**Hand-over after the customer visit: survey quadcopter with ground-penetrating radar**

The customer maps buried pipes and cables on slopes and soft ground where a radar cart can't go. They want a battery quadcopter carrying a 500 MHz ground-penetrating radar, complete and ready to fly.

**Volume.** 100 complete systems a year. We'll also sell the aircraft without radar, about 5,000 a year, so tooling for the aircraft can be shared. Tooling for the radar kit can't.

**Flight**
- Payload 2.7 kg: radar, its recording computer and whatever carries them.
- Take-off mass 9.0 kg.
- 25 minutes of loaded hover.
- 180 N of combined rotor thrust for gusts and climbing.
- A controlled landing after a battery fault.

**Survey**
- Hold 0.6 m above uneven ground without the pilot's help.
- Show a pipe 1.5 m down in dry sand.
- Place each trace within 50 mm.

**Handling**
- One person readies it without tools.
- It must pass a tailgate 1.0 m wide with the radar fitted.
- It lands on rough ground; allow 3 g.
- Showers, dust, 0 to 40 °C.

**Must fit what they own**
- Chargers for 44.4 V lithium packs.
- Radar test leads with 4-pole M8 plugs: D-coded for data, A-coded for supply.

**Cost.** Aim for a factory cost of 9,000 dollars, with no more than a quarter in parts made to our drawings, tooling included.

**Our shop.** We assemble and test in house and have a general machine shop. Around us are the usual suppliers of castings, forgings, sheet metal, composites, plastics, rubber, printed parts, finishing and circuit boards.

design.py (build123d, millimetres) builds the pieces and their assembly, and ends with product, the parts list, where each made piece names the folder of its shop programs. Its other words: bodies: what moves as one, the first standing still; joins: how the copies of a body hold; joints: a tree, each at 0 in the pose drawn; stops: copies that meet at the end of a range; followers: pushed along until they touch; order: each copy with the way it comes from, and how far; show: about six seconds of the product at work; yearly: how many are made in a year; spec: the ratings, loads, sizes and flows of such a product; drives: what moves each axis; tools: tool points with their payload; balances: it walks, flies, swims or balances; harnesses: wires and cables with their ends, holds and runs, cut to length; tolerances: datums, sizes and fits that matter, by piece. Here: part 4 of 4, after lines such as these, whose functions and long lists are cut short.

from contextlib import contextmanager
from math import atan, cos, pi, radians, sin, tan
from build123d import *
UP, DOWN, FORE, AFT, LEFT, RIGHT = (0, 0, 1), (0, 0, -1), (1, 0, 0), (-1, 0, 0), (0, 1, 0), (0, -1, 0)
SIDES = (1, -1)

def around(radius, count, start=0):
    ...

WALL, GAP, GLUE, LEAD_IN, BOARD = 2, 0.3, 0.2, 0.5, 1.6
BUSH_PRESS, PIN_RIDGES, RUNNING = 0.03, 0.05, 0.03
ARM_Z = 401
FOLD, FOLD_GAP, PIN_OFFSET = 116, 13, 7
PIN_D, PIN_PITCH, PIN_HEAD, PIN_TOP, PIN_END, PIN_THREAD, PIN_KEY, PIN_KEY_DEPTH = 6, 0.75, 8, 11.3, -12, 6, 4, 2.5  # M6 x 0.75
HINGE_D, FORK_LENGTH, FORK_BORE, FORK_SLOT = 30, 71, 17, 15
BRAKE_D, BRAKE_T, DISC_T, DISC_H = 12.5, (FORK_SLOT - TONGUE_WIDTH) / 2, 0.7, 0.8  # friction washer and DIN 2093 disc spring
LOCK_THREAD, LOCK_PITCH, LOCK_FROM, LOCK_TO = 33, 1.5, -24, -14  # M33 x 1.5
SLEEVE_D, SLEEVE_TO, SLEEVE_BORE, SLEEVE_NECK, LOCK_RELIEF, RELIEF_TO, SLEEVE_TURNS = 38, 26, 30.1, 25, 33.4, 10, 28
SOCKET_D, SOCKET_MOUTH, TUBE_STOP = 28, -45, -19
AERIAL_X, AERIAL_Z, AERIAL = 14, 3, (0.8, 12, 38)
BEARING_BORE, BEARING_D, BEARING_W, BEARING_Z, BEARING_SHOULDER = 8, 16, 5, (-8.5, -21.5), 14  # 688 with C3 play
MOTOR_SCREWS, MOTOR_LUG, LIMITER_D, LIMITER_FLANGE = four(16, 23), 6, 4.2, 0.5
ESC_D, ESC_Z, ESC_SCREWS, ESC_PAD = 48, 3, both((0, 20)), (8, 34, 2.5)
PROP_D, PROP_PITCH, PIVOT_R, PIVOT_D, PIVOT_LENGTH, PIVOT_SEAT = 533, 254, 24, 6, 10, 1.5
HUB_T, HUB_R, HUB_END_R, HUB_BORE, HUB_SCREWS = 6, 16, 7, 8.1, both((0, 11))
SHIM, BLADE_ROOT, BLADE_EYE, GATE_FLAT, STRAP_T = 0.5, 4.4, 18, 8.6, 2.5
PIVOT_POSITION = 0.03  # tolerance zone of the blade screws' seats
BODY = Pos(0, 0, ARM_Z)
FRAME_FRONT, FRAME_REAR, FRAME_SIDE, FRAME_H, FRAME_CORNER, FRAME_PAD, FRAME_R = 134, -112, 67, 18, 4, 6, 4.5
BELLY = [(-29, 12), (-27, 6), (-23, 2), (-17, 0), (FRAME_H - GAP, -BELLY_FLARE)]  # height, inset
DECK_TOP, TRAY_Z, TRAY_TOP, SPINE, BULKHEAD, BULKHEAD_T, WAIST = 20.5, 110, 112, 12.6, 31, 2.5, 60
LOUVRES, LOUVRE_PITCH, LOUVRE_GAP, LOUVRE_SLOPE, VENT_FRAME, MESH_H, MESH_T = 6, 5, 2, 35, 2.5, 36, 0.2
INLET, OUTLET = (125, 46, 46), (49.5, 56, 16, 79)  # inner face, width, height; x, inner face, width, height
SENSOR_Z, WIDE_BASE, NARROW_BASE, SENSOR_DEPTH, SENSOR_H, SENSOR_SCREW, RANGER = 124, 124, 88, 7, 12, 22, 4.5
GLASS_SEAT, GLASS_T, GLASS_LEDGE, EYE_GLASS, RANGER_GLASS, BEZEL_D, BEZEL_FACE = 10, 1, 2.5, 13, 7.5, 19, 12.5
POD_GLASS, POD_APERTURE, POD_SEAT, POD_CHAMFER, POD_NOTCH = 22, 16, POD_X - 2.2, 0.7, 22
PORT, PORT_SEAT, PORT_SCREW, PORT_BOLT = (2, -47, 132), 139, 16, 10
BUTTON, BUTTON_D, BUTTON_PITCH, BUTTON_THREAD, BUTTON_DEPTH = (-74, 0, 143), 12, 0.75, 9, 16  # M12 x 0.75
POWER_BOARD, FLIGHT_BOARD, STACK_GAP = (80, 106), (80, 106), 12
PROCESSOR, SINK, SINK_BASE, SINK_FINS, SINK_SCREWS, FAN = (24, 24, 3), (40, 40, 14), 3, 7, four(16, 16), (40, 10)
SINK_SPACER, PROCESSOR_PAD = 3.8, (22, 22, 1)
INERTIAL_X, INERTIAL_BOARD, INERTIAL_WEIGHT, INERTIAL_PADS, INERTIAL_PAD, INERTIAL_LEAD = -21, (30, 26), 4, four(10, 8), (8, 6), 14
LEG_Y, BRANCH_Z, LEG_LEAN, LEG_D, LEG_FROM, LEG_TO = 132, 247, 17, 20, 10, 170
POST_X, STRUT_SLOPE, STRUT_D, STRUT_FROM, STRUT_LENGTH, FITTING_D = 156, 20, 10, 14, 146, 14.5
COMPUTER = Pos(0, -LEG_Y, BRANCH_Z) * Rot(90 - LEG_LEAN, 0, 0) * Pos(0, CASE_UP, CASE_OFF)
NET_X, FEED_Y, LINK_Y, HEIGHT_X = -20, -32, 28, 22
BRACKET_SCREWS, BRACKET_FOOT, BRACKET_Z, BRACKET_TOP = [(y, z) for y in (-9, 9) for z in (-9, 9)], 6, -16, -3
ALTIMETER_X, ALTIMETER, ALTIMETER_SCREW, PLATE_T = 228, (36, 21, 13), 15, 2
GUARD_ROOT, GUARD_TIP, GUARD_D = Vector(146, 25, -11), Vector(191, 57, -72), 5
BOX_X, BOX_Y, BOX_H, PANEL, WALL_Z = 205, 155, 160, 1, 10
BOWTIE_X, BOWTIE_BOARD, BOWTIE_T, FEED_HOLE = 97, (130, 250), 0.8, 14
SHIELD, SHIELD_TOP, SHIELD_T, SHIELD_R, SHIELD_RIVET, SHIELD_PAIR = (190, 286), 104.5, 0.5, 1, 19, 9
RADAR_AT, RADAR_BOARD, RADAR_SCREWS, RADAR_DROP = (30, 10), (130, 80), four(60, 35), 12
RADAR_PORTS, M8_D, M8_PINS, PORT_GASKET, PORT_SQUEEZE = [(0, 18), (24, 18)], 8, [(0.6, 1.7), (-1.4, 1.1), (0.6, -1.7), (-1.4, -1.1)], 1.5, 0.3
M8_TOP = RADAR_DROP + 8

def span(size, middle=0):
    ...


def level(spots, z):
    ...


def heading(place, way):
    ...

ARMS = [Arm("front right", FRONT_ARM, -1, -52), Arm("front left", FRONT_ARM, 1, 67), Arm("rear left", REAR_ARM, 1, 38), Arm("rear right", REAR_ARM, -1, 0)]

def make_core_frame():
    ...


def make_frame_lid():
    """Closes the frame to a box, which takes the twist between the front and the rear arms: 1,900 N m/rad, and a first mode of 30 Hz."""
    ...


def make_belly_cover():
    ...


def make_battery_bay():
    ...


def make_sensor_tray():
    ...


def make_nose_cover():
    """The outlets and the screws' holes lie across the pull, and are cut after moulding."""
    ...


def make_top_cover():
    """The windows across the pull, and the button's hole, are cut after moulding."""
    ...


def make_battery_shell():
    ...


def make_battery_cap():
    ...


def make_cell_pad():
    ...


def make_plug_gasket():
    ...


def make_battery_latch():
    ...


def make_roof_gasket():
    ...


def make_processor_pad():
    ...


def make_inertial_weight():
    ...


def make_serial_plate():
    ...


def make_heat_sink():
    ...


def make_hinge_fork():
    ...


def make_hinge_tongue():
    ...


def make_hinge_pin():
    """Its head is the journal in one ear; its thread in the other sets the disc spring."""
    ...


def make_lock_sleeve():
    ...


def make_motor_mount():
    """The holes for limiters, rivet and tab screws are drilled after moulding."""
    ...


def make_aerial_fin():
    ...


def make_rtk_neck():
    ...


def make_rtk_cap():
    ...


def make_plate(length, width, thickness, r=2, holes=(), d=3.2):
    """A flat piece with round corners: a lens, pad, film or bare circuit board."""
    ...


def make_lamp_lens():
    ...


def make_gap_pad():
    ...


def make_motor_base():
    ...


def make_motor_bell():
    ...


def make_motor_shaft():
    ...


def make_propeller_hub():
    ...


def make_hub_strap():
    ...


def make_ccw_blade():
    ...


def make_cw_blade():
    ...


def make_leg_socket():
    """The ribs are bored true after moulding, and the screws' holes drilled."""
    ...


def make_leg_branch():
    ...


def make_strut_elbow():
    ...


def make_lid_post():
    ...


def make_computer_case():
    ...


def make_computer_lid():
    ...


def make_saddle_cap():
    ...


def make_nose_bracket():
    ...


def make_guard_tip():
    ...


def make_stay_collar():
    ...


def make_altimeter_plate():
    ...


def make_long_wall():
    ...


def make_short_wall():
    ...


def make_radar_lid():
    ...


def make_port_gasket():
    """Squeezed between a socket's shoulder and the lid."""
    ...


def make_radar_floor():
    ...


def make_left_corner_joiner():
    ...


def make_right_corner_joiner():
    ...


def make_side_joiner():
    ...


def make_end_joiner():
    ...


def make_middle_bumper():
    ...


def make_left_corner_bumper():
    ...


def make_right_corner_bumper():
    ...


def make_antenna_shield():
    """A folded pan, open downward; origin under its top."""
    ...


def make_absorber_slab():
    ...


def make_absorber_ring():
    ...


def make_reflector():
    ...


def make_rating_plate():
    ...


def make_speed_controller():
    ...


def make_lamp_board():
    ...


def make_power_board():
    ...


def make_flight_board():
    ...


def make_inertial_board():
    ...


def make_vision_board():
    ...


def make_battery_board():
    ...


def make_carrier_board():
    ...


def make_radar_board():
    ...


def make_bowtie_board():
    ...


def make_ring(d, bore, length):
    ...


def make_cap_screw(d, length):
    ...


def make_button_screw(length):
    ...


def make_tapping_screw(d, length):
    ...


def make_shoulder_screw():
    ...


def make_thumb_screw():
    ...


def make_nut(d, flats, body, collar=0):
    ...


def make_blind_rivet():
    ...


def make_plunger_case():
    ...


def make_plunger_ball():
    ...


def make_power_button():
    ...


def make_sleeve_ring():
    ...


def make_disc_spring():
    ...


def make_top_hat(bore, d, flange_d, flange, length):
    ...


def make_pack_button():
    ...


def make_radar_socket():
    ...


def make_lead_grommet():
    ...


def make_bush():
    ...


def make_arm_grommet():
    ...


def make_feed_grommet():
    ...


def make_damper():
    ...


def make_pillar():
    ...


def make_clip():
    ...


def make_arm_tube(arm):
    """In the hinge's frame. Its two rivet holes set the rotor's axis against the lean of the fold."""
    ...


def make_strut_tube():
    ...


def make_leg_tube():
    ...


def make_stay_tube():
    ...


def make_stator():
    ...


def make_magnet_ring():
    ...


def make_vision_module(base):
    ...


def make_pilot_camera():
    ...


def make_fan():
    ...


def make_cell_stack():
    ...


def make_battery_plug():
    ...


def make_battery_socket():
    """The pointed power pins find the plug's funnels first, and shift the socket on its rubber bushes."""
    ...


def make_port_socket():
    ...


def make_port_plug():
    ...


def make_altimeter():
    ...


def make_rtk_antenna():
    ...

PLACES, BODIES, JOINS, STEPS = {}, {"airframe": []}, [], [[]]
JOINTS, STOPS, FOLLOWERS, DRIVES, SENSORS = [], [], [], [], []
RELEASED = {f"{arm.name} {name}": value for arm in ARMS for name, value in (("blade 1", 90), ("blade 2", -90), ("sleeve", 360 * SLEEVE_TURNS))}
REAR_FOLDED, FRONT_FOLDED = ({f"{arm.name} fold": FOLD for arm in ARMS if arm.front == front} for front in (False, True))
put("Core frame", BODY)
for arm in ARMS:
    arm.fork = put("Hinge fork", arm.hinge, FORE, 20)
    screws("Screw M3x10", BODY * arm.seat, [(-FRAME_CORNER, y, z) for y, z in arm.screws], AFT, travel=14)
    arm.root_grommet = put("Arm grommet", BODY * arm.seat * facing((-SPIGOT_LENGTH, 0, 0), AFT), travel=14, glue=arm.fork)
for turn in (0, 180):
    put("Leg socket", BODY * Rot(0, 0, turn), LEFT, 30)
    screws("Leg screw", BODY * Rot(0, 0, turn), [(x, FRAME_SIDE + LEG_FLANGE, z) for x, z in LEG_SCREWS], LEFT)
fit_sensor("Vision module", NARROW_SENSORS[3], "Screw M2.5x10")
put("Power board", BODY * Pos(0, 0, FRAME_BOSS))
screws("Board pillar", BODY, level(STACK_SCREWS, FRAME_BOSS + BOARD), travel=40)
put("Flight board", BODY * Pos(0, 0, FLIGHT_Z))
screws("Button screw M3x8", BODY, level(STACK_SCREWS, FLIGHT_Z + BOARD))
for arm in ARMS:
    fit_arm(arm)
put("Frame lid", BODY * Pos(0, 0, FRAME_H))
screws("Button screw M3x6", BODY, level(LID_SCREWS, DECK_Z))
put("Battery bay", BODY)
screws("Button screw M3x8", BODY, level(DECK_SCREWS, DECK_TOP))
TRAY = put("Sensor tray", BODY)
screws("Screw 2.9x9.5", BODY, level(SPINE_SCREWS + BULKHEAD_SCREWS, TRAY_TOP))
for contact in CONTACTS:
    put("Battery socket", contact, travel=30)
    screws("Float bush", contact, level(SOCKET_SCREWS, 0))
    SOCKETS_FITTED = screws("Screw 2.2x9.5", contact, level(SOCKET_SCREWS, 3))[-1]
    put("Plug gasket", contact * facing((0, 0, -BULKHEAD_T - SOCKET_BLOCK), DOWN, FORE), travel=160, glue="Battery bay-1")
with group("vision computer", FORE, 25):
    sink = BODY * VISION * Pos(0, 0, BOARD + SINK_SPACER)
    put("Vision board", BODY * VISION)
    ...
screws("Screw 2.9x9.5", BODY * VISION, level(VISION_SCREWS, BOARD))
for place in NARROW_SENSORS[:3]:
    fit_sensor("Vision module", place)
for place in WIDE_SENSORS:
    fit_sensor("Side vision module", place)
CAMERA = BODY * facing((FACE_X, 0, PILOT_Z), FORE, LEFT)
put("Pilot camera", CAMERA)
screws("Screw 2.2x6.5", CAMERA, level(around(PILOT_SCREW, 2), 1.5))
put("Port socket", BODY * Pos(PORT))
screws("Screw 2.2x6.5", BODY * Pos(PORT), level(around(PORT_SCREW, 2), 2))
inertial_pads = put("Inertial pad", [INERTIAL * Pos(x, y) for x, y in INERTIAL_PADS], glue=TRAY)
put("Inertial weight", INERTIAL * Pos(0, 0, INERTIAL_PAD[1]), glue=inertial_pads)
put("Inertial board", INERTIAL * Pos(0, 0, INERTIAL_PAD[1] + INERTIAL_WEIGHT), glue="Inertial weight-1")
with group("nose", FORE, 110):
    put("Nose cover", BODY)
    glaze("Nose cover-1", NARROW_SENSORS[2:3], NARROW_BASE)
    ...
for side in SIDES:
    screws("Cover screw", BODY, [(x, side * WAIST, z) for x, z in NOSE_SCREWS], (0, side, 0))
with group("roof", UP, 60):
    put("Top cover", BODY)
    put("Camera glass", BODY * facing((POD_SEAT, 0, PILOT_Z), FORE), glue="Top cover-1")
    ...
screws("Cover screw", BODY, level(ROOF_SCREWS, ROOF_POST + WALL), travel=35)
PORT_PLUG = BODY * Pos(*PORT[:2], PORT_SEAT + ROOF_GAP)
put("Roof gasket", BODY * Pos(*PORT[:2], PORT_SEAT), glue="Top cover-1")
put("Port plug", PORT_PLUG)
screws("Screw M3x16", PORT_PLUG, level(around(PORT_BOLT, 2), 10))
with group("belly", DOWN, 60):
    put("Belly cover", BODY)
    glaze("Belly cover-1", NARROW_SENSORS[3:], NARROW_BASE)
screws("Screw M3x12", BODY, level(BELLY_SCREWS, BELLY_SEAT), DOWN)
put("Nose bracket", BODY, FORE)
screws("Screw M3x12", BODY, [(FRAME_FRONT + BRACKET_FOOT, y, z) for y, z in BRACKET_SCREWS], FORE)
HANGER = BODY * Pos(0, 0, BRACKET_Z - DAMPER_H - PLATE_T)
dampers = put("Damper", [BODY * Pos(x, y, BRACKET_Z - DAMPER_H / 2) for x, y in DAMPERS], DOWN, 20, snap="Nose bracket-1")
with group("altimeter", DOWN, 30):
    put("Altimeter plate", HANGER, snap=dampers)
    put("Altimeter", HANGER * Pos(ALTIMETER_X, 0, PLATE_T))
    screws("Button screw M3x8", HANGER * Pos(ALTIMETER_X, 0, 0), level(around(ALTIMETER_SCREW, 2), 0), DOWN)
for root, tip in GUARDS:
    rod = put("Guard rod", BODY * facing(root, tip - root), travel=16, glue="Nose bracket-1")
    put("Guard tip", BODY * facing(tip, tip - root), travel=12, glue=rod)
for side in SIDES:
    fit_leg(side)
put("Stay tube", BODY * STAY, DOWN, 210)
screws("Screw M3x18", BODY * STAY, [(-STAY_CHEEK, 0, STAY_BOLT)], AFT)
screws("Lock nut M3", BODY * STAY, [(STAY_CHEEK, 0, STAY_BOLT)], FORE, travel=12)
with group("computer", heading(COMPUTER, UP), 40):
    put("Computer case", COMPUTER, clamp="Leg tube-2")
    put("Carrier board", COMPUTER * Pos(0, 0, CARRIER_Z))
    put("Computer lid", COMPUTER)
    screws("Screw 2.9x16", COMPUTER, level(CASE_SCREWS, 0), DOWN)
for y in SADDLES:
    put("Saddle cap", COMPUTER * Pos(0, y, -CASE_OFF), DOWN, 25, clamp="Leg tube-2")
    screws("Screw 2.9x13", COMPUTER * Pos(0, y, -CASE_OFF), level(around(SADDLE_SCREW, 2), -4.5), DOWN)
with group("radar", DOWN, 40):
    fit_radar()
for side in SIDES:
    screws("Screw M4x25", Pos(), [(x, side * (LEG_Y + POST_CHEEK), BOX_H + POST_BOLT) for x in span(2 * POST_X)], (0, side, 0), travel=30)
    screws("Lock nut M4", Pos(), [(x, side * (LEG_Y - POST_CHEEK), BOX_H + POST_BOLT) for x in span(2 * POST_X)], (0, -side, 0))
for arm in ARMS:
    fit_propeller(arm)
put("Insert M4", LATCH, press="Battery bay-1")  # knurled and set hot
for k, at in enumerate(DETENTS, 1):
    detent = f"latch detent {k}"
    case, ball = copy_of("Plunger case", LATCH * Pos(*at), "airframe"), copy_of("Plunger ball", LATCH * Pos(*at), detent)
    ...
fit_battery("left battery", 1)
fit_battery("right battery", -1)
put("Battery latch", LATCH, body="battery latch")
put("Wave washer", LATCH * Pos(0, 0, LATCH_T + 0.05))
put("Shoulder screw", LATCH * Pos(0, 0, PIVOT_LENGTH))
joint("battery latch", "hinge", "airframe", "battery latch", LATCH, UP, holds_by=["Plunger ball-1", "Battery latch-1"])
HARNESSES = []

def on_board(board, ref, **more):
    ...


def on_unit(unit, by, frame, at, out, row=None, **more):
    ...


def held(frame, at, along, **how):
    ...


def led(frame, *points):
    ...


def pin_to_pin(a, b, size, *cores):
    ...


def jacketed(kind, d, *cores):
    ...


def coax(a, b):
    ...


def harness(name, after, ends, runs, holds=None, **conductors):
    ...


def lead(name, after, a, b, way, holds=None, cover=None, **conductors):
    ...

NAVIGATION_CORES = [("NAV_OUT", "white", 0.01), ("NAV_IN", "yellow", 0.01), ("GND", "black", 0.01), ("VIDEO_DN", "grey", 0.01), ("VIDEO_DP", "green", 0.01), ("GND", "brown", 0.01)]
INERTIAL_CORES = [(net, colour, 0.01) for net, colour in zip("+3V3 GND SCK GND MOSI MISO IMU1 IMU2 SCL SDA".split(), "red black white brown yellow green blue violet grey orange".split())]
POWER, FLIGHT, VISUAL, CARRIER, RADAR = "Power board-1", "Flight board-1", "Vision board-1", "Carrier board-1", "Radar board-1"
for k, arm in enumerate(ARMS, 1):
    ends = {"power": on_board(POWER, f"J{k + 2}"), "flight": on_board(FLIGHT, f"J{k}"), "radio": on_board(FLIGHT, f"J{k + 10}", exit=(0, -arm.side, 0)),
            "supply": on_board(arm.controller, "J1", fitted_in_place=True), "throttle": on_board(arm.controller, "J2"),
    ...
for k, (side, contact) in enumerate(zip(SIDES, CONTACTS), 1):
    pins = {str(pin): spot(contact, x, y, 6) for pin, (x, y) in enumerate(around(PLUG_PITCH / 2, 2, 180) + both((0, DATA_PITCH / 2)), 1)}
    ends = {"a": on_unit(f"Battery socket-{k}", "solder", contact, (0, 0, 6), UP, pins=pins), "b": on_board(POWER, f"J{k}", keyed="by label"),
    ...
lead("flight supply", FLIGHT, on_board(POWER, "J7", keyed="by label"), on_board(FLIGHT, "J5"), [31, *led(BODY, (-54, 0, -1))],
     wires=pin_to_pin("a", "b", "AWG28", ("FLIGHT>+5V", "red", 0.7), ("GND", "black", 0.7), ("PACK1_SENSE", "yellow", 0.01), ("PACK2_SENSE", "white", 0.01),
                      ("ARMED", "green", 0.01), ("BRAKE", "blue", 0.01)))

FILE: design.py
lead("power button", TRAY, on_board(POWER, "SW1", after=FLIGHT), on_unit("Power button-1", "JST GH 2", BODY * Pos(BUTTON), (0, 0, -BUTTON_DEPTH), DOWN, FORE),
     [52, "glue", 107, *led(BODY, (-66, -3, 105)), "tape", 80, *led(BODY, (-70, -44, 118), (-76, -20, 117))],
     {"glue": held(BODY, (-72, WALL - SPINE + 1, DECK_TOP), UP, by="glue", on="Battery bay-1"), "tape": held(BODY, (-64, -20, TRAY_TOP + 1), RIGHT, by="tape", on=TRAY)},
     wires=pin_to_pin("a", "b", "AWG28", ("ON", "white", 0.01), ("GND", "black", 0.01)))
lead("inertial link", "Inertial board-1", on_board(FLIGHT, "J7", after=FLIGHT), on_board("Inertial board-1", "J1"),
     [55, *led(BODY, (-38, 0, 14), (-56, 4, 9)), "hatch", 134, *led(BODY, (-50, 4, 45), (12, 0, 90)), "glue", 56, *led(BODY, (6, 0, 136))],
     {"hatch": held(BODY, (-67, SPINE - WALL - 1.7, DECK_TOP), UP, by="glue", on="Battery bay-1"), "glue": held(BODY, (INERTIAL_LEAD + 5.3, 0, TRAY_Z + 1), UP, by="glue", on=TRAY)},
     wires=pin_to_pin("a", "b", "AWG30 silicone", *INERTIAL_CORES))
lead("vision supply", "@vision computer", on_board(POWER, "J8", after=FLIGHT), on_board(VISUAL, "J1"), [140, *led(BODY, (88, 4, 6), (82, 24, 48))],
     wires=pin_to_pin("a", "b", "AWG22", ("+24V", "yellow", 1), ("GND", "black", 1), ("+5V", "red", 2.6), ("GND", "black", 2.6)))
lead("navigation and video link", "@vision computer", on_board(FLIGHT, "J6", after=FLIGHT), on_board(VISUAL, "J2", keyed="by length and label"), [95, *led(BODY, (66, -4, 18), (68, -22, 48))],
     cables=[jacketed("6x0.05 screened twisted-pair cable", 2.4, *NAVIGATION_CORES)])
lead("fan", "Fan-1", on_unit("Fan-1", "lead", BODY, (64, -FAN[0] / 2, 68), RIGHT, UP, pitch=3), on_board(VISUAL, "J3"), [20], wires=pin_to_pin("a", "b", "AWG28", ("FAN", "red", 0.12), ("GND", "black", 0.12)))

# Camera leads: down, rear, up, front, left, right, pilot. Those on the tray are taped down at this y.
CAMERA_LANES = [None, 24, -16, None, 38, -36, None]
CAMERA_WAYS = [[140, *led(BODY, (98, 6, 20), (84, 38, 62))], [150, *led(BODY, (-86, 8, 124), (-66, 26, 123), (-42, 31, 122)), "tape", 50],
               [103, *led(BODY, (-42, -12, 122), (-24, -20, 116)), "tape", 51], [75, *led(BODY, (76, 26, 86))],
               [44, "tape", 49], [44, "tape", 49], [90, *led(BODY, (84, -4, 114), (72, -26, 100))]]
for k, ((unit, place), lane, way) in enumerate(zip(SENSORS + [("Pilot camera-1", CAMERA)], CAMERA_LANES, CAMERA_WAYS), 1):
    lead(f"camera {k}", "Port socket-1", on_unit(unit, "JST SH 4", place, (0, 0, 0), DOWN, FORE), on_board(VISUAL, f"J{k + 4}", keyed="by length and label"), way,
         lane and {"tape": held(BODY, (34, lane, TRAY_TOP + 1), FORE, by="tape", on=TRAY)},
         cables=[jacketed("4x0.05 screened twisted-pair cable", 1.6, (f"CAM{k}_5V", "red", 0.2), (f"CAM{k}_DN", "white", 0.01), (f"CAM{k}_DP", "green", 0.01), ("GND", "black", 0.2))])
PORT_CORES = [("PORT", "red", 0.5), ("PORT", "orange", 0.5), ("GND", "black", 0.5), ("GND", "brown", 0.5), ("PORT_OUT", "white", 0.01), ("PORT_IN", "yellow", 0.01)]
lead("roof port", "Port socket-1", on_unit("Port socket-1", "lead", BODY * Pos(PORT), (0, 5, 2), LEFT, FORE), on_board(VISUAL, "J4", keyed="by length and label"), [50, "tape", 77, *led(BODY, (66, -32, 98))],
     {"tape": held(BODY, (34, -25, TRAY_TOP + 1.3), FORE, by="tape", on=TRAY)}, wires=pin_to_pin("a", "b", "AWG28", *PORT_CORES))

lead("computer link", None, on_unit("Port socket-1", "USB-C", PORT_PLUG, (16, -24, 6.5), RIGHT, drawn="Port plug-1"), on_board(CARRIER, "J1"),
     [175, *led(BODY, (26, -88, 132), (40, -82, 100), (50, -76, 62)), "tape", 130, *led(BODY, (78, -80, -40), (72, -116, -66))],
     {"tape": held(BODY, (72, -FRAME_SIDE - 4.8, 0), DOWN, by="tape", on="Belly cover-1")}, cables=[jacketed("6x0.08 light grey cable", 3.5, *PORT_CORES)])
lead("altimeter", None, on_board(CARRIER, "J4"), on_unit("Altimeter-1", "JST GH 4", HANGER, (ALTIMETER_X - ALTIMETER[0] / 2, 0, 9), AFT, LEFT),
     [205, *led(BODY, (32, -106, -24), (36, -80, -4), (50, -74, 14), (64, -73, -4), (70, -64, -31)), "tape", 80, "tie", 46],
     {"tape": held(BODY, (108, -26, BELLY[0][0] - 1.5), (3, 1, 0), by="tape", on="Belly cover-1"), "tie": held(BODY, (178, -17, BRACKET_Z - 1.4), FORE, tie="Nose bracket-1")},
     cables=[jacketed("4x0.08 light grey cable", 2.6, ("ALT_5V", "red", 0.1), ("ALT_IN", "white", 0.01), ("ALT_OUT", "yellow", 0.01), ("GND", "black", 0.1))])
STRUT = Pos(0, -LEG_Y, BRANCH_Z) * Rot(0, STRUT_SLOPE, 0)
NETWORK_END, SUPPLY_END = (on_unit(f"{piece} socket-1", "M8 4", Pos(*RADAR_AT, BOX_H), (x, y, M8_TOP - RADAR_DROP), UP, FORE, exit=RIGHT, keyed="by coding")
                           for piece, (x, y) in zip(("Network", "Supply"), RADAR_PORTS))
NETWORK_CORES = [[net, a, b, colour, 0.01] for net, a, b, colour in (("TXP", "1", "2", "white"), ("TXN", "2", "4", "blue"), ("RXP", "3", "1", "yellow"), ("RXN", "6", "3", "orange"))]
lead("radar network", None, on_board(CARRIER, "J3"), NETWORK_END, [150, (-16, -170, 195), (10, -152, 194), "tie", 190, (76, -90, 192)],
     {"tie": held(STRUT, (66, 0, -STRUT_D / 2 - 2), FORE, tie="Strut tube-4")}, cables=[jacketed("4x0.14 white twisted-pair cable", 3.8) | {"cores": NETWORK_CORES}])
harness("radar supply", None, {"a": on_board(CARRIER, "J2"), "b": SUPPLY_END},
        [{"via": ["a", 20, "boot"], "cover": "red shrink"}, ["boot", 75, "tie", 210, (130, -96, 196), (66, -30, 186), "b"]],
        {"boot": held(COMPUTER, (72, FEED_Y - 4, 10), (2, -1, 0)), "tie": held(STRUT, (108, 0, STRUT_D / 2 + 2), FORE, tie="Strut tube-4")},
        cables=[jacketed("2x0.34 black cable", 3.6) | {"cores": [["RADAR", "2", "1", "brown", 0.5], ["GND", "1", "3", "blue", 0.5]]}])
for k, (side, length) in enumerate(zip(SIDES, (80, 125)), 1):
    lead(f"antenna feed {k}", f"@shield {k}", on_board(f"Bow-tie board-{k}", "J1", exit=(0, side, 0), after=f"Bow-tie board-{k}"), on_board(RADAR, f"J{k + 2}", exit=RIGHT),
         [110, (side * BOWTIE_X, side * 14, 28), "grommet", length], {"grommet": held(Pos(), (side * BOWTIE_X, 0, SHIELD_TOP), UP, by=f"Feed grommet-{k}")}, cables=[coax("a", "b")])


def copies(name, piece):
    return [place * piece for place in PLACES[name]]


if __name__ == "__main__":
    assembly = Compound(children=[
        *copies("Core frame", make_core_frame()),  # Core frame
        *copies("Frame lid", make_frame_lid()),  # Frame lid
        *copies("Roof gasket", make_roof_gasket()),  # Roof gasket
        *copies("Processor pad", make_processor_pad()),  # Processor pad
        *copies("Inertial weight", make_inertial_weight()),  # Inertial weight
        *copies("Inertial board", make_inertial_board()),  # Inertial board
        *copies("Serial plate", make_serial_plate()),  # Serial plate
        *copies("Belly cover", make_belly_cover()),  # Belly cover
        *copies("Battery bay", make_battery_bay()),  # Battery bay
        *copies("Sensor tray", make_sensor_tray()),  # Sensor tray
        *copies("Nose cover", make_nose_cover()),  # Nose cover
        *copies("Top cover", make_top_cover()),  # Top cover
        *copies("Battery shell", make_battery_shell()),  # Battery shell
        *copies("Battery cap", make_battery_cap()),  # Battery cap
        *copies("Cell pad", make_cell_pad()),  # Cell pad
        *copies("Plug gasket", make_plug_gasket()),  # Plug gasket
        *copies("Battery latch", make_battery_latch()),  # Battery latch
        *copies("Heat sink", make_heat_sink()),  # Heat sink
        *copies("Hinge fork", make_hinge_fork()),  # Hinge fork
        *copies("Hinge tongue", make_hinge_tongue()),  # Hinge tongue
        *copies("Lock sleeve", make_lock_sleeve()),  # Lock sleeve
        *copies("Motor mount", make_motor_mount()),  # Motor mount
        *copies("Aerial fin", make_aerial_fin()),  # Aerial fin
        *copies("RTK neck", make_rtk_neck()),  # RTK neck
        *copies("RTK cap", make_rtk_cap()),  # RTK cap
        *copies("Lamp lens", make_lamp_lens()),  # Lamp lens
        *copies("Gap pad", make_gap_pad()),  # Gap pad
        *copies("Motor base", make_motor_base()),  # Motor base
        *copies("Motor bell", make_motor_bell()),  # Motor bell
        *copies("Motor shaft", make_motor_shaft()),  # Motor shaft
        *copies("Propeller hub", make_propeller_hub()),  # Propeller hub
        *copies("Hub strap", make_hub_strap()),  # Hub strap
        *copies("CCW blade", make_ccw_blade()),  # CCW blade
        *copies("CW blade", make_cw_blade()),  # CW blade
        *copies("Leg socket", make_leg_socket()),  # Leg socket
        *copies("Leg branch", make_leg_branch()),  # Leg branch
        *copies("Strut elbow", make_strut_elbow()),  # Strut elbow
        *copies("Lid post", make_lid_post()),  # Lid post
        *copies("Saddle cap", make_saddle_cap()),  # Saddle cap
        *copies("Nose bracket", make_nose_bracket()),  # Nose bracket
        *copies("Guard tip", make_guard_tip()),  # Guard tip
        *copies("Stay collar", make_stay_collar()),  # Stay collar
        *copies("Computer case", make_computer_case()),  # Computer case
        *copies("Computer lid", make_computer_lid()),  # Computer lid
        *copies("Altimeter plate", make_altimeter_plate()),  # Altimeter plate
        *copies("Long wall", make_long_wall()),  # Long wall
        *copies("Short wall", make_short_wall()),  # Short wall
        *copies("Radar lid", make_radar_lid()),  # Radar lid
        *copies("Antenna shield", make_antenna_shield()),  # Antenna shield
        *copies("Port gasket", make_port_gasket()),  # Port gasket
        *copies("Radar floor", make_radar_floor()),  # Radar floor
        *copies("Left corner joiner", make_left_corner_joiner()),  # Left corner joiner
        *copies("Right corner joiner", make_right_corner_joiner()),  # Right corner joiner
        *copies("Side joiner", make_side_joiner()),  # Side joiner
        *copies("End joiner", make_end_joiner()),  # End joiner
        *copies("Middle bumper", make_middle_bumper()),  # Middle bumper
        *copies("Left corner bumper", make_left_corner_bumper()),  # Left corner bumper
        *copies("Right corner bumper", make_right_corner_bumper()),  # Right corner bumper
        *copies("Absorber slab", make_absorber_slab()),  # Absorber slab
        *copies("Absorber ring", make_absorber_ring()),  # Absorber ring
        *copies("Rating plate", make_rating_plate()),  # Rating plate
        *copies("Speed controller", make_speed_controller()),  # Speed controller
        *copies("Lamp board", make_lamp_board()),  # Lamp board
        *copies("Power board", make_power_board()),  # Power board
        *copies("Flight board", make_flight_board()),  # Flight board
        *copies("Vision board", make_vision_board()),  # Vision board
        *copies("Battery board", make_battery_board()),  # Battery board
        *copies("Carrier board", make_carrier_board()),  # Carrier board
        *copies("Radar board", make_radar_board()),  # Radar board
        *copies("Bow-tie board", make_bowtie_board()),  # Bow-tie board
        *copies("Red reflector", make_reflector()),  # Red reflector
        *copies("White reflector", make_reflector()),  # White reflector
        *copies("Screw M2.5x10", make_cap_screw(2.5, 10)),  # Screw M2.5x10
        *copies("Screw M3x10", make_cap_screw(3, 10)),  # Screw M3x10
        *copies("Screw M3x12", make_cap_screw(3, 12)),  # Screw M3x12
        *copies("Screw M3x16", make_cap_screw(3, 16)),  # Screw M3x16
        *copies("Screw M3x18", make_cap_screw(3, 18)),  # Screw M3x18
        *copies("Screw M4x35", make_cap_screw(4, 35)),  # Screw M4x35
        *copies("Screw M4x25", make_cap_screw(4, 25)),  # Screw M4x25
        *copies("Leg screw", make_cap_screw(3, 16)),  # Leg screw
        *copies("Button screw M3x6", make_button_screw(6)),  # Button screw M3x6
        *copies("Button screw M3x8", make_button_screw(8)),  # Button screw M3x8
        *copies("Button screw M3x10", make_button_screw(10)),  # Button screw M3x10
        *copies("Screw 2.2x6.5", make_tapping_screw(2.2, 6.5)),  # Screw 2.2x6.5
        *copies("Screw 2.2x9.5", make_tapping_screw(2.2, 9.5)),  # Screw 2.2x9.5
        *copies("Screw 2.9x9.5", make_tapping_screw(2.9, 9.5)),  # Screw 2.9x9.5
        *copies("Screw 2.9x13", make_tapping_screw(2.9, 13)),  # Screw 2.9x13
        *copies("Screw 2.9x16", make_tapping_screw(2.9, 16)),  # Screw 2.9x16
        *copies("Cover screw", make_tapping_screw(2.9, 9.5)),  # Cover screw
        *copies("Shoulder screw", make_shoulder_screw()),  # Shoulder screw
        *copies("Thumb screw", make_thumb_screw()),  # Thumb screw
        *copies("Lock nut M3", make_nut(3, 5.5, 2.4, 1.6)),  # Lock nut M3
        *copies("Lock nut M4", make_nut(4, 7, 3.2, 1.8)),  # Lock nut M4
        *copies("Blind rivet", make_blind_rivet()),  # Blind rivet
        *copies("Plunger case", make_plunger_case()),  # Plunger case
        *copies("Plunger ball", make_plunger_ball()),  # Plunger ball
        *copies("Power button", make_power_button()),  # Power button
        *copies("Button nut", make_nut(BUTTON_D, 14, 3)),  # Button nut
        *copies("Sleeve ring", make_sleeve_ring()),  # Sleeve ring
        *copies("Lead grommet", make_lead_grommet()),  # Lead grommet
        *copies("Insert M3", make_ring(4, 3, -6)),  # Insert M3
        *copies("Insert M4", make_ring(5, 4, -6)),  # Insert M4
        *copies("Lid standoff", make_ring(4.2, 3, RADAR_DROP)),  # Lid standoff
        *copies("Board pillar", make_pillar()),  # Board pillar
        *copies("Spacer", make_ring(6, 3.2, ESC_Z)),  # Spacer
        *copies("Wave washer", make_ring(12, 6.4, 0.5)),  # Wave washer
        *copies("Blade washer", make_ring(14, PIVOT_D + 0.2, SHIM)),  # Blade washer
        *copies("Preload washer", make_ring(10.6, 8.2, 0.5)),  # Preload washer

        *copies("Circlip", make_clip()),  # Circlip
        *copies("Bearing outer ring", make_ring(BEARING_D, 11, BEARING_W)),  # Bearing outer ring
        *copies("Bearing inner ring", make_ring(10.6, BEARING_BORE, BEARING_W)),  # Bearing inner ring
        *copies("Hinge pin", make_hinge_pin()),  # Hinge pin
        *copies("Hinge bush", make_bush()),  # Hinge bush
        *copies("Friction washer", make_ring(BRAKE_D, PIN_D + 0.2, BRAKE_T)),  # Friction washer
        *copies("Disc spring", make_disc_spring()),  # Disc spring
        *copies("Compression limiter", make_top_hat(3.2, LIMITER_D + PIN_RIDGES, 6, LIMITER_FLANGE, MOTOR_LUG)),  # Compression limiter
        *copies("Float bush", make_top_hat(2.2, 5, 6.5, 1, 3)),  # Float bush
        *copies("Sink spacer", make_ring(6, 3.2, SINK_SPACER)),  # Sink spacer
        *copies("Inertial pad", make_ring(INERTIAL_PAD[0], 0, INERTIAL_PAD[1])),  # Inertial pad
        *copies("Sensor glass", make_ring(EYE_GLASS, 0, GLASS_T)),  # Sensor glass
        *copies("Ranger glass", make_ring(RANGER_GLASS, 0, GLASS_T)),  # Ranger glass
        *copies("Inlet mesh", make_plate(INLET[1], MESH_H, MESH_T)),  # Inlet mesh
        *copies("Outlet mesh", make_plate(OUTLET[2], MESH_H, MESH_T)),  # Outlet mesh
        *copies("Pack button", make_pack_button()),  # Pack button
        *copies("Network socket", make_radar_socket()),  # Network socket
        *copies("Supply socket", make_radar_socket()),  # Supply socket
        *copies("Socket nut", make_nut(M8_D, 11, 2)),  # Socket nut
        *copies("Front right arm tube", make_arm_tube(ARMS[0])),  # Front right arm tube
        *copies("Front left arm tube", make_arm_tube(ARMS[1])),  # Front left arm tube
        *copies("Rear left arm tube", make_arm_tube(ARMS[2])),  # Rear left arm tube
        *copies("Rear right arm tube", make_arm_tube(ARMS[3])),  # Rear right arm tube
        *copies("Leg tube", make_leg_tube()),  # Leg tube
        *copies("Strut tube", make_strut_tube()),  # Strut tube
        *copies("Stay tube", make_stay_tube()),  # Stay tube
        *copies("Guard rod", make_ring(GUARD_D, 3, (GUARD_TIP - GUARD_ROOT).length)),  # Guard rod
        *copies("Arm grommet", make_arm_grommet()),  # Arm grommet
        *copies("Feed grommet", make_feed_grommet()),  # Feed grommet
        *copies("Damper", make_damper()),  # Damper
        *copies("Motor stator", make_stator()),  # Motor stator
        *copies("Magnet ring", make_magnet_ring()),  # Magnet ring
        *copies("Vision module", make_vision_module(NARROW_BASE)),  # Vision module
        *copies("Side vision module", make_vision_module(WIDE_BASE)),  # Side vision module
        *copies("Pilot camera", make_pilot_camera()),  # Pilot camera
        *copies("Camera glass", make_ring(POD_GLASS, 0, 1.5)),  # Camera glass
        *copies("Vision processor", make_plate(*PROCESSOR, 0.5)),  # Vision processor
        *copies("Fan", make_fan()),  # Fan
        *copies("Cell stack", make_cell_stack()),  # Cell stack
        *copies("Battery plug", make_battery_plug()),  # Battery plug
        *copies("Battery socket", make_battery_socket()),  # Battery socket
        *copies("Port socket", make_port_socket()),  # Port socket
        *copies("Port plug", make_port_plug()),  # Port plug
        *copies("Altimeter", make_altimeter()),  # Altimeter
        *copies("RTK antenna", make_rtk_antenna()),  # RTK antenna
        *copies("Radio aerial", make_plate(AERIAL[1], AERIAL[2], AERIAL[0], 0.5)),  # Radio aerial
    ])

GREY, BLACK, ANODISED, CARBON = "#34363a plastic", "#1b1c1e plastic", "#1a1a1c anodised aluminium", "#151618 plastic"
PLUNGER = "knurled press-in spring ball plunger 4x5, 6 N"
MOTOR_KIT = "frameless brushless outrunner motor 5810, 24 slots, 28 poles, 44 V 750 W"


def made(folder, material, finish):
    return {"folder": folder, "material": material, "finish": finish}


def bought(name, finish, **more):
    return {"bought": name, "finish": finish, **more}


def thread(male, d, pitch, start, way, length):
    return {"male": male, "d": d, "pitch": pitch, "from": start, "to": tuple(Vector(start) + Vector(way) * length)}


def lock_thread(male):
    return thread(male, LOCK_THREAD, LOCK_PITCH, (LOCK_FROM, 0, 0), FORE, LOCK_TO - LOCK_FROM)


def blade_seats(z):
    return [{"at": at, "size": "H8", "position": PIVOT_POSITION} for at in level(around(PIVOT_R, 2), z)]


M8_THREAD = thread(True, M8_D, 1, (0, 0, M8_TOP), DOWN, 10)

product = {
    "name": "Survey quadcopter with ground-penetrating radar",
    "yearly": 100,  # complete radar systems; the airframe under them is a series product, and is moulded
    "pieces": {
        "Core frame": made("core_frame", "aluminium 6061-T6", ANODISED),
        "Frame lid": made("frame_lid", "aluminium 6061-T6", ANODISED),
        "Roof gasket": made("roof_gasket", "rubber EPDM", "black rubber"),
        "Processor pad": made("processor_pad", "silicone", "grey rubber"),
        "Inertial weight": made("inertial_weight", "brass C260", "brass"),
        "Inertial board": made("inertial_board", "FR4", "green plastic"),
        "Serial plate": made("serial_plate", "PET", "#8c8e94 plastic"),
        "Belly cover": made("belly_cover", "PC-ABS", GREY),
        "Battery bay": made("battery_bay", "PC-ABS", BLACK),
        "Sensor tray": made("sensor_tray", "PC-ABS", BLACK),
        "Nose cover": made("nose_cover", "PC-ABS", GREY),
        "Top cover": made("top_cover", "PC-ABS", GREY),
        "Battery shell": made("battery_shell", "PC-ABS", GREY),
        "Battery cap": made("battery_cap", "PA12", BLACK),
        "Cell pad": made("cell_pad", "foam", "black foam"),
        "Plug gasket": made("plug_gasket", "foam", "black foam"),
        "Battery latch": made("battery_latch", "PA12", BLACK),
        "Heat sink": made("heat_sink", "aluminium 6063-T6", ANODISED),
        "Hinge fork": made("hinge_fork", "aluminium 7075-T6", ANODISED)
        | {"threads": [lock_thread(True), thread(False, PIN_D, PIN_PITCH, (0, PIN_OFFSET, -FORK_SLOT / 2), DOWN, PIN_THREAD)]},
        "Hinge tongue": made("hinge_tongue", "aluminium 7075-T6", ANODISED),
        "Hinge pin": made("hinge_pin", "stainless steel 303", "stainless steel") | {"threads": [thread(True, PIN_D, PIN_PITCH, (0, 0, PIN_END), UP, PIN_THREAD)]},
        "Lock sleeve": made("lock_sleeve", "aluminium 6061-T6", ANODISED) | {"threads": [lock_thread(False)]},
        "Motor mount": made("motor_mount", "PA6-GF30", BLACK),
        "Aerial fin": made("aerial_fin", "PA12", BLACK),
        "RTK neck": made("rtk_neck", "PA12", BLACK),
        "RTK cap": made("rtk_cap", "PA12", GREY),
        "Lamp lens": made("lamp_lens", "acrylic", "#e0281e plastic"),
        "Gap pad": made("gap_pad", "silicone", "grey rubber"),
        "Motor base": made("motor_base", "aluminium 6061-T6", ANODISED),
        "Motor bell": made("motor_bell", "aluminium 7075-T6", ANODISED),
        "Motor shaft": made("motor_shaft", "stainless steel 420", "stainless steel"),
        "Propeller hub": made("propeller_hub", "aluminium 7075-T6", ANODISED),
        "Hub strap": made("hub_strap", "aluminium 7075-T6", ANODISED),
        "CCW blade": made("ccw_blade", "PA6-GF30", BLACK),
        "CW blade": made("cw_blade", "PA6-GF30", BLACK),
        "Leg socket": made("leg_socket", "PA6-GF30", BLACK),
        "Leg branch": made("leg_branch", "PA12", BLACK),
        "Strut elbow": made("strut_elbow", "PA12", BLACK),
        "Lid post": made("lid_post", "PA12", BLACK),
        "Saddle cap": made("saddle_cap", "PA12", BLACK),
        "Nose bracket": made("nose_bracket", "PA12", BLACK),
        "Guard tip": made("guard_tip", "PA12", BLACK),
        "Stay collar": made("stay_collar", "PA12", BLACK),
        "Computer case": made("computer_case", "PA12", GREY),
        "Computer lid": made("computer_lid", "PA12", GREY),
        "Altimeter plate": made("altimeter_plate", "aluminium 5052-H32", ANODISED),
        "Long wall": made("long_wall", "aluminium 5052-H32", ANODISED),
        "Short wall": made("short_wall", "aluminium 5052-H32", ANODISED),
        "Radar lid": made("radar_lid", "aluminium 5052-H32", ANODISED),
        "Antenna shield": made("antenna_shield", "aluminium 5052-H32", "#0c0c0c paint"),
        "Port gasket": made("port_gasket", "rubber EPDM", "black rubber"),
        "Radar floor": made("radar_floor", "ASA", "#d8d6d0 plastic"),
        "Left corner joiner": made("left_corner_joiner", "PA12", BLACK),
        "Right corner joiner": made("right_corner_joiner", "PA12", BLACK),
        "Side joiner": made("side_joiner", "PA12", BLACK),
        "End joiner": made("end_joiner", "PA12", BLACK),
        "Middle bumper": made("middle_bumper", "PA12", BLACK),
        "Left corner bumper": made("left_corner_bumper", "PA12", BLACK),
        "Right corner bumper": made("right_corner_bumper", "PA12", BLACK),
        "Absorber slab": made("absorber_slab", "foam", "black foam"),  # carbon-loaded polyurethane foam
        "Absorber ring": made("absorber_ring", "foam", "black foam"),
        "Rating plate": made("rating_plate", "PET", "#b8b4aa plastic"),
        "Speed controller": made("speed_controller", "FR4", "green plastic"),
        "Lamp board": made("lamp_board", "FR4", "green plastic"),
        "Power board": made("power_board", "FR4", "green plastic"),
        "Flight board": made("flight_board", "FR4", "green plastic"),
        "Vision board": made("vision_board", "FR4", "green plastic"),
        "Battery board": made("battery_board", "FR4", "green plastic"),
        "Carrier board": made("carrier_board", "FR4", "green plastic"),
        "Radar board": made("radar_board", "FR4", "green plastic"),
        "Bow-tie board": made("bowtie_board", "FR4", "green plastic"),
        "Red reflector": made("reflector", "PET", "#b0101c plastic"),
        "White reflector": made("reflector", "PET", "#d0cfcc plastic"),
        "Screw M2.5x10": bought("ISO4762 M2.5x10", "blackened steel"),
        "Screw M3x10": bought("ISO4762 M3x10", "blackened steel"),
        "Screw M3x12": bought("ISO4762 M3x12", "blackened steel"),
        "Screw M3x16": bought("ISO4762 M3x16", "stainless steel"),
        "Screw M3x18": bought("ISO4762 M3x18", "stainless steel"),
        "Screw M4x35": bought("ISO4762 M4x35", "blackened steel"),
        "Screw M4x25": bought("ISO4762 M4x25", "stainless steel"),
        "Leg screw": bought("ISO4762 M3x16", "blackened steel"),
        "Button screw M3x6": bought("ISO7380 M3x6", "blackened steel"),
        "Button screw M3x8": bought("ISO7380 M3x8", "stainless steel"),
        "Button screw M3x10": bought("ISO7380 M3x10", "stainless steel"),
        "Screw 2.2x6.5": bought("TAPPING 2.2x6.5", "blackened steel"),
        "Screw 2.2x9.5": bought("TAPPING 2.2x9.5", "blackened steel"),
        "Screw 2.9x9.5": bought("TAPPING 2.9x9.5", "stainless steel"),
        "Screw 2.9x13": bought("TAPPING 2.9x13", "stainless steel"),
        "Screw 2.9x16": bought("TAPPING 2.9x16", "stainless steel"),
        "Cover screw": bought("TAPPING 2.9x9.5", "blackened steel"),
        "Shoulder screw": bought("shoulder screw 6x10 M4", "stainless steel", threads=[thread(True, 4, 0.7, (0, 0, -PIVOT_LENGTH), DOWN, 4.5)]),
        "Thumb screw": bought("knurled thumb screw DIN 464 M3x6", "blackened steel", threads=[thread(True, 3, 0.5, (0, 0, 0), DOWN, 6)]),
        "Lock nut M3": bought("ISO10511 M3", "stainless steel"),
        "Lock nut M4": bought("ISO10511 M4", "blackened steel"),
        "Blind rivet": bought("blind rivet ISO 15977 3.2x8", "aluminium", set=True),
        "Plunger case": bought(PLUNGER, "stainless steel"),
        "Plunger ball": bought(PLUNGER, "stainless steel"),
        "Power button": bought("sealed latching push-button switch 12 mm, 60 V 0.1 A", BLACK, grams=6, threads=[thread(True, BUTTON_D, BUTTON_PITCH, (0, 0, 0), DOWN, BUTTON_THREAD)]),
        "Button nut": bought("panel nut M12x0.75", "stainless steel", threads=[thread(False, BUTTON_D, BUTTON_PITCH, (0, 0, 0), UP, 3)]),
        "Sleeve ring": bought("ORING 27.5x1.5", "black rubber"),
        "Lead grommet": bought("rubber sleeve grommet 11x9.6", "black rubber", material="silicone"),
        "Insert M3": bought("INSERT M3x6", "brass"),
        "Insert M4": bought("INSERT M4x6", "brass"),
        "Lid standoff": bought("STANDOFF M3x12", "blackened steel"),
        "Board pillar": bought("hexagon pillar M3x12, male and female", "brass", threads=[thread(True, 3, 0.5, (0, 0, 0), DOWN, 6), thread(False, 3, 0.5, (0, 0, STACK_GAP), DOWN, 8)]),
        "Spacer": bought("nylon spacer 3.2x6x3", "white plastic", material="PA6"),
        "Wave washer": bought("wave spring washer 6.4x12, 40 N, free height 1.1", "stainless steel"),
        "Blade washer": bought("nylon washer 6.2x14x0.5", BLACK, material="PA6"),
        "Preload washer": bought("wave spring washer 8.2x10.6", "stainless steel"),
        "Circlip": bought("circlip DIN 471 8x0.8", "blackened steel", flexible=True),
        "Bearing outer ring": bought("BEARING 688", "steel"),
        "Bearing inner ring": bought("BEARING 688", "steel"),
        "Hinge bush": bought("flanged bronze plain bearing 6x8x12", "bronze", material="phosphor bronze"),
        "Friction washer": bought("phenolic friction washer 6.2x12.5x2", "brown plastic", material="phenolic laminate"),
        "Disc spring": bought("disc spring washer DIN 2093 A 12.5x6.2x0.7, free height 1.0, 600 N at 0.8", "stainless steel", flexible=True),
        "Compression limiter": bought("knurled flanged compression limiter M3x6", "brass"),
        "Float bush": bought("flanged rubber bush 2.2x5x3", "black rubber", material="rubber EPDM"),
        "Sink spacer": bought("nylon spacer 3.2x6x3.8", "white plastic", material="PA6"),
        "Inertial pad": bought("self-adhesive damping foam pad 8x6, 0.2 N/mm", "black foam", material="foam"),
        "Sensor glass": bought("glass window 13x1", "clear", material="glass"),
        "Ranger glass": bought("glass window 7.5x1", "clear", material="glass"),
        "Inlet mesh": bought("self-adhesive water-repellent vent mesh 46x36", "black fabric", material="fabric"),
        "Outlet mesh": bought("self-adhesive water-repellent vent mesh 16x36", "black fabric", material="fabric"),
        "Pack button": bought("sealed tactile switch 6x6 with cap, 12 V 50 mA", BLACK, grams=1),
        "Network socket": bought("M8 panel socket for boards, 4-pole, D-coded, IP67", "nickel", grams=7, threads=[M8_THREAD]),
        "Supply socket": bought("M8 panel socket for boards, 4-pole, A-coded, 30 V 4 A, IP67", "nickel", grams=7, threads=[M8_THREAD]),
        "Socket nut": bought("panel nut M8x1", "blackened steel", threads=[thread(False, M8_D, 1, (0, 0, 0), UP, 2)]),
        **{f"{arm.name.capitalize()} arm tube": bought(f"carbon fibre tube 22x20x{arm.reach + TUBE_STOP - SLEEVE_TO}, drilled for the {arm.name} arm", CARBON, material="carbon fibre",
                                                       grams=26 if arm.front else 22) for arm in ARMS},
        "Leg tube": bought("carbon fibre tube 20x18x160, cross-drilled", CARBON, material="carbon fibre", grams=15),
        "Strut tube": bought("carbon fibre tube 10x8x146, cross-drilled", CARBON, material="carbon fibre", grams=6.5),
        "Stay tube": bought("carbon fibre tube 10x8x197", CARBON, material="carbon fibre", grams=9),
        "Guard rod": bought("carbon fibre tube 5x3x82", CARBON, material="carbon fibre", grams=2),
        "Arm grommet": bought("rubber cable grommet 17x6", "black rubber", material="rubber EPDM"),
        "Feed grommet": bought("rubber membrane grommet 14", "black rubber", material="rubber EPDM"),
        "Damper": bought("silicone gimbal damper 15x24", "black rubber", material="silicone"),
        "Motor stator": bought(MOTOR_KIT, "copper", grams=150),
        "Magnet ring": bought(MOTOR_KIT, "steel", grams=48),
        "Vision module": bought("stereo camera and infrared ranger module, 88 base, 5 V 1 W", "black glass", grams=14),
        "Side vision module": bought("stereo camera and infrared ranger module, 124 base, 5 V 1 W", "black glass", grams=18),
        "Pilot camera": bought("wide-angle camera module 5 V 1 W", BLACK, grams=12),
        "Camera glass": bought("glass window 22x1.5", "clear", material="glass"),
        "Vision processor": bought("vision processor module 5 V 6 W", "steel", grams=5),
        "Fan": bought("fan 40x40x10 5 V 0.6 W", BLACK, grams=14),
        "Cell stack": bought("lithium polymer pouch cells, stack of 12, 44.4 V 5.9 Ah", "aluminium", grams=1200),
        "Battery plug": bought("blind-mate board power connector 60 V 40 A with two signal contacts, female", BLACK, grams=6),
        "Battery socket": bought("blind-mate floating panel power connector 60 V 40 A with two signal contacts, male", BLACK, grams=6),
        "Port socket": bought("sealed USB-C panel socket with lead", BLACK, grams=5, threads=[thread(False, 3, 0.5, (x, 0, 5), DOWN, 5) for x in span(2 * PORT_BOLT)]),
        "Port plug": bought("screw-locking angled USB-C plug", GREY, grams=18),
        "Altimeter": bought("laser altimeter module 5 V 0.5 W", BLACK, grams=20, threads=[thread(False, 3, 0.5, (x, 0, 0), UP, 8) for x in span(2 * ALTIMETER_SCREW)]),
        "RTK antenna": bought("dual-band GNSS patch antenna 40 mm", "white plastic", grams=28),
        "Radio aerial": bought("2.4 GHz printed dipole antenna", "green plastic", grams=1),
    },
    # Both blade screws enter strap and hub at once: the four seats are placed within the screws' play
    "tolerances": {"Hub strap": {"features": blade_seats(STRAP_T / 2)}, "Propeller hub": {"features": blade_seats(PIVOT_SEAT / 2 - HUB_T)}},
    "bodies": BODIES,
    "joins": JOINS,
    "joints": sorted(JOINTS, key=lambda j: j["on"] != "airframe"),
    "stops": STOPS,
    "followers": FOLLOWERS,
    "drives": DRIVES,
    "balances": True,
    "tools": [{"on": "Core frame-1", "at": [0, 0, ARM_Z - FRAME_H], "payload_kg": 2.7}],
    "harnesses": HARNESSES,
    "order": STEPS[0],
    "show": [
        {"light": True, "seconds": 0.3},
        {"move": {f"{arm.name} rotor": arm.parked + arm.spin * 2880 for arm in ARMS}, "seconds": 3.5, "steady": True},
        {"move": RELEASED, "seconds": 1},
        {"move": REAR_FOLDED, "seconds": 1},
        {"move": FRONT_FOLDED, "seconds": 1},
    ],
    "spec": {"grams": 9000, "volts": 44.4, "watts": 1150, "run_hours": 0.42,
             "loads": [{"on": f"Motor base-{k}", "newtons": 45, "way": heading(arm.motor, UP), "at": arm.motor.position} for k, arm in enumerate(ARMS, 1)]},
}
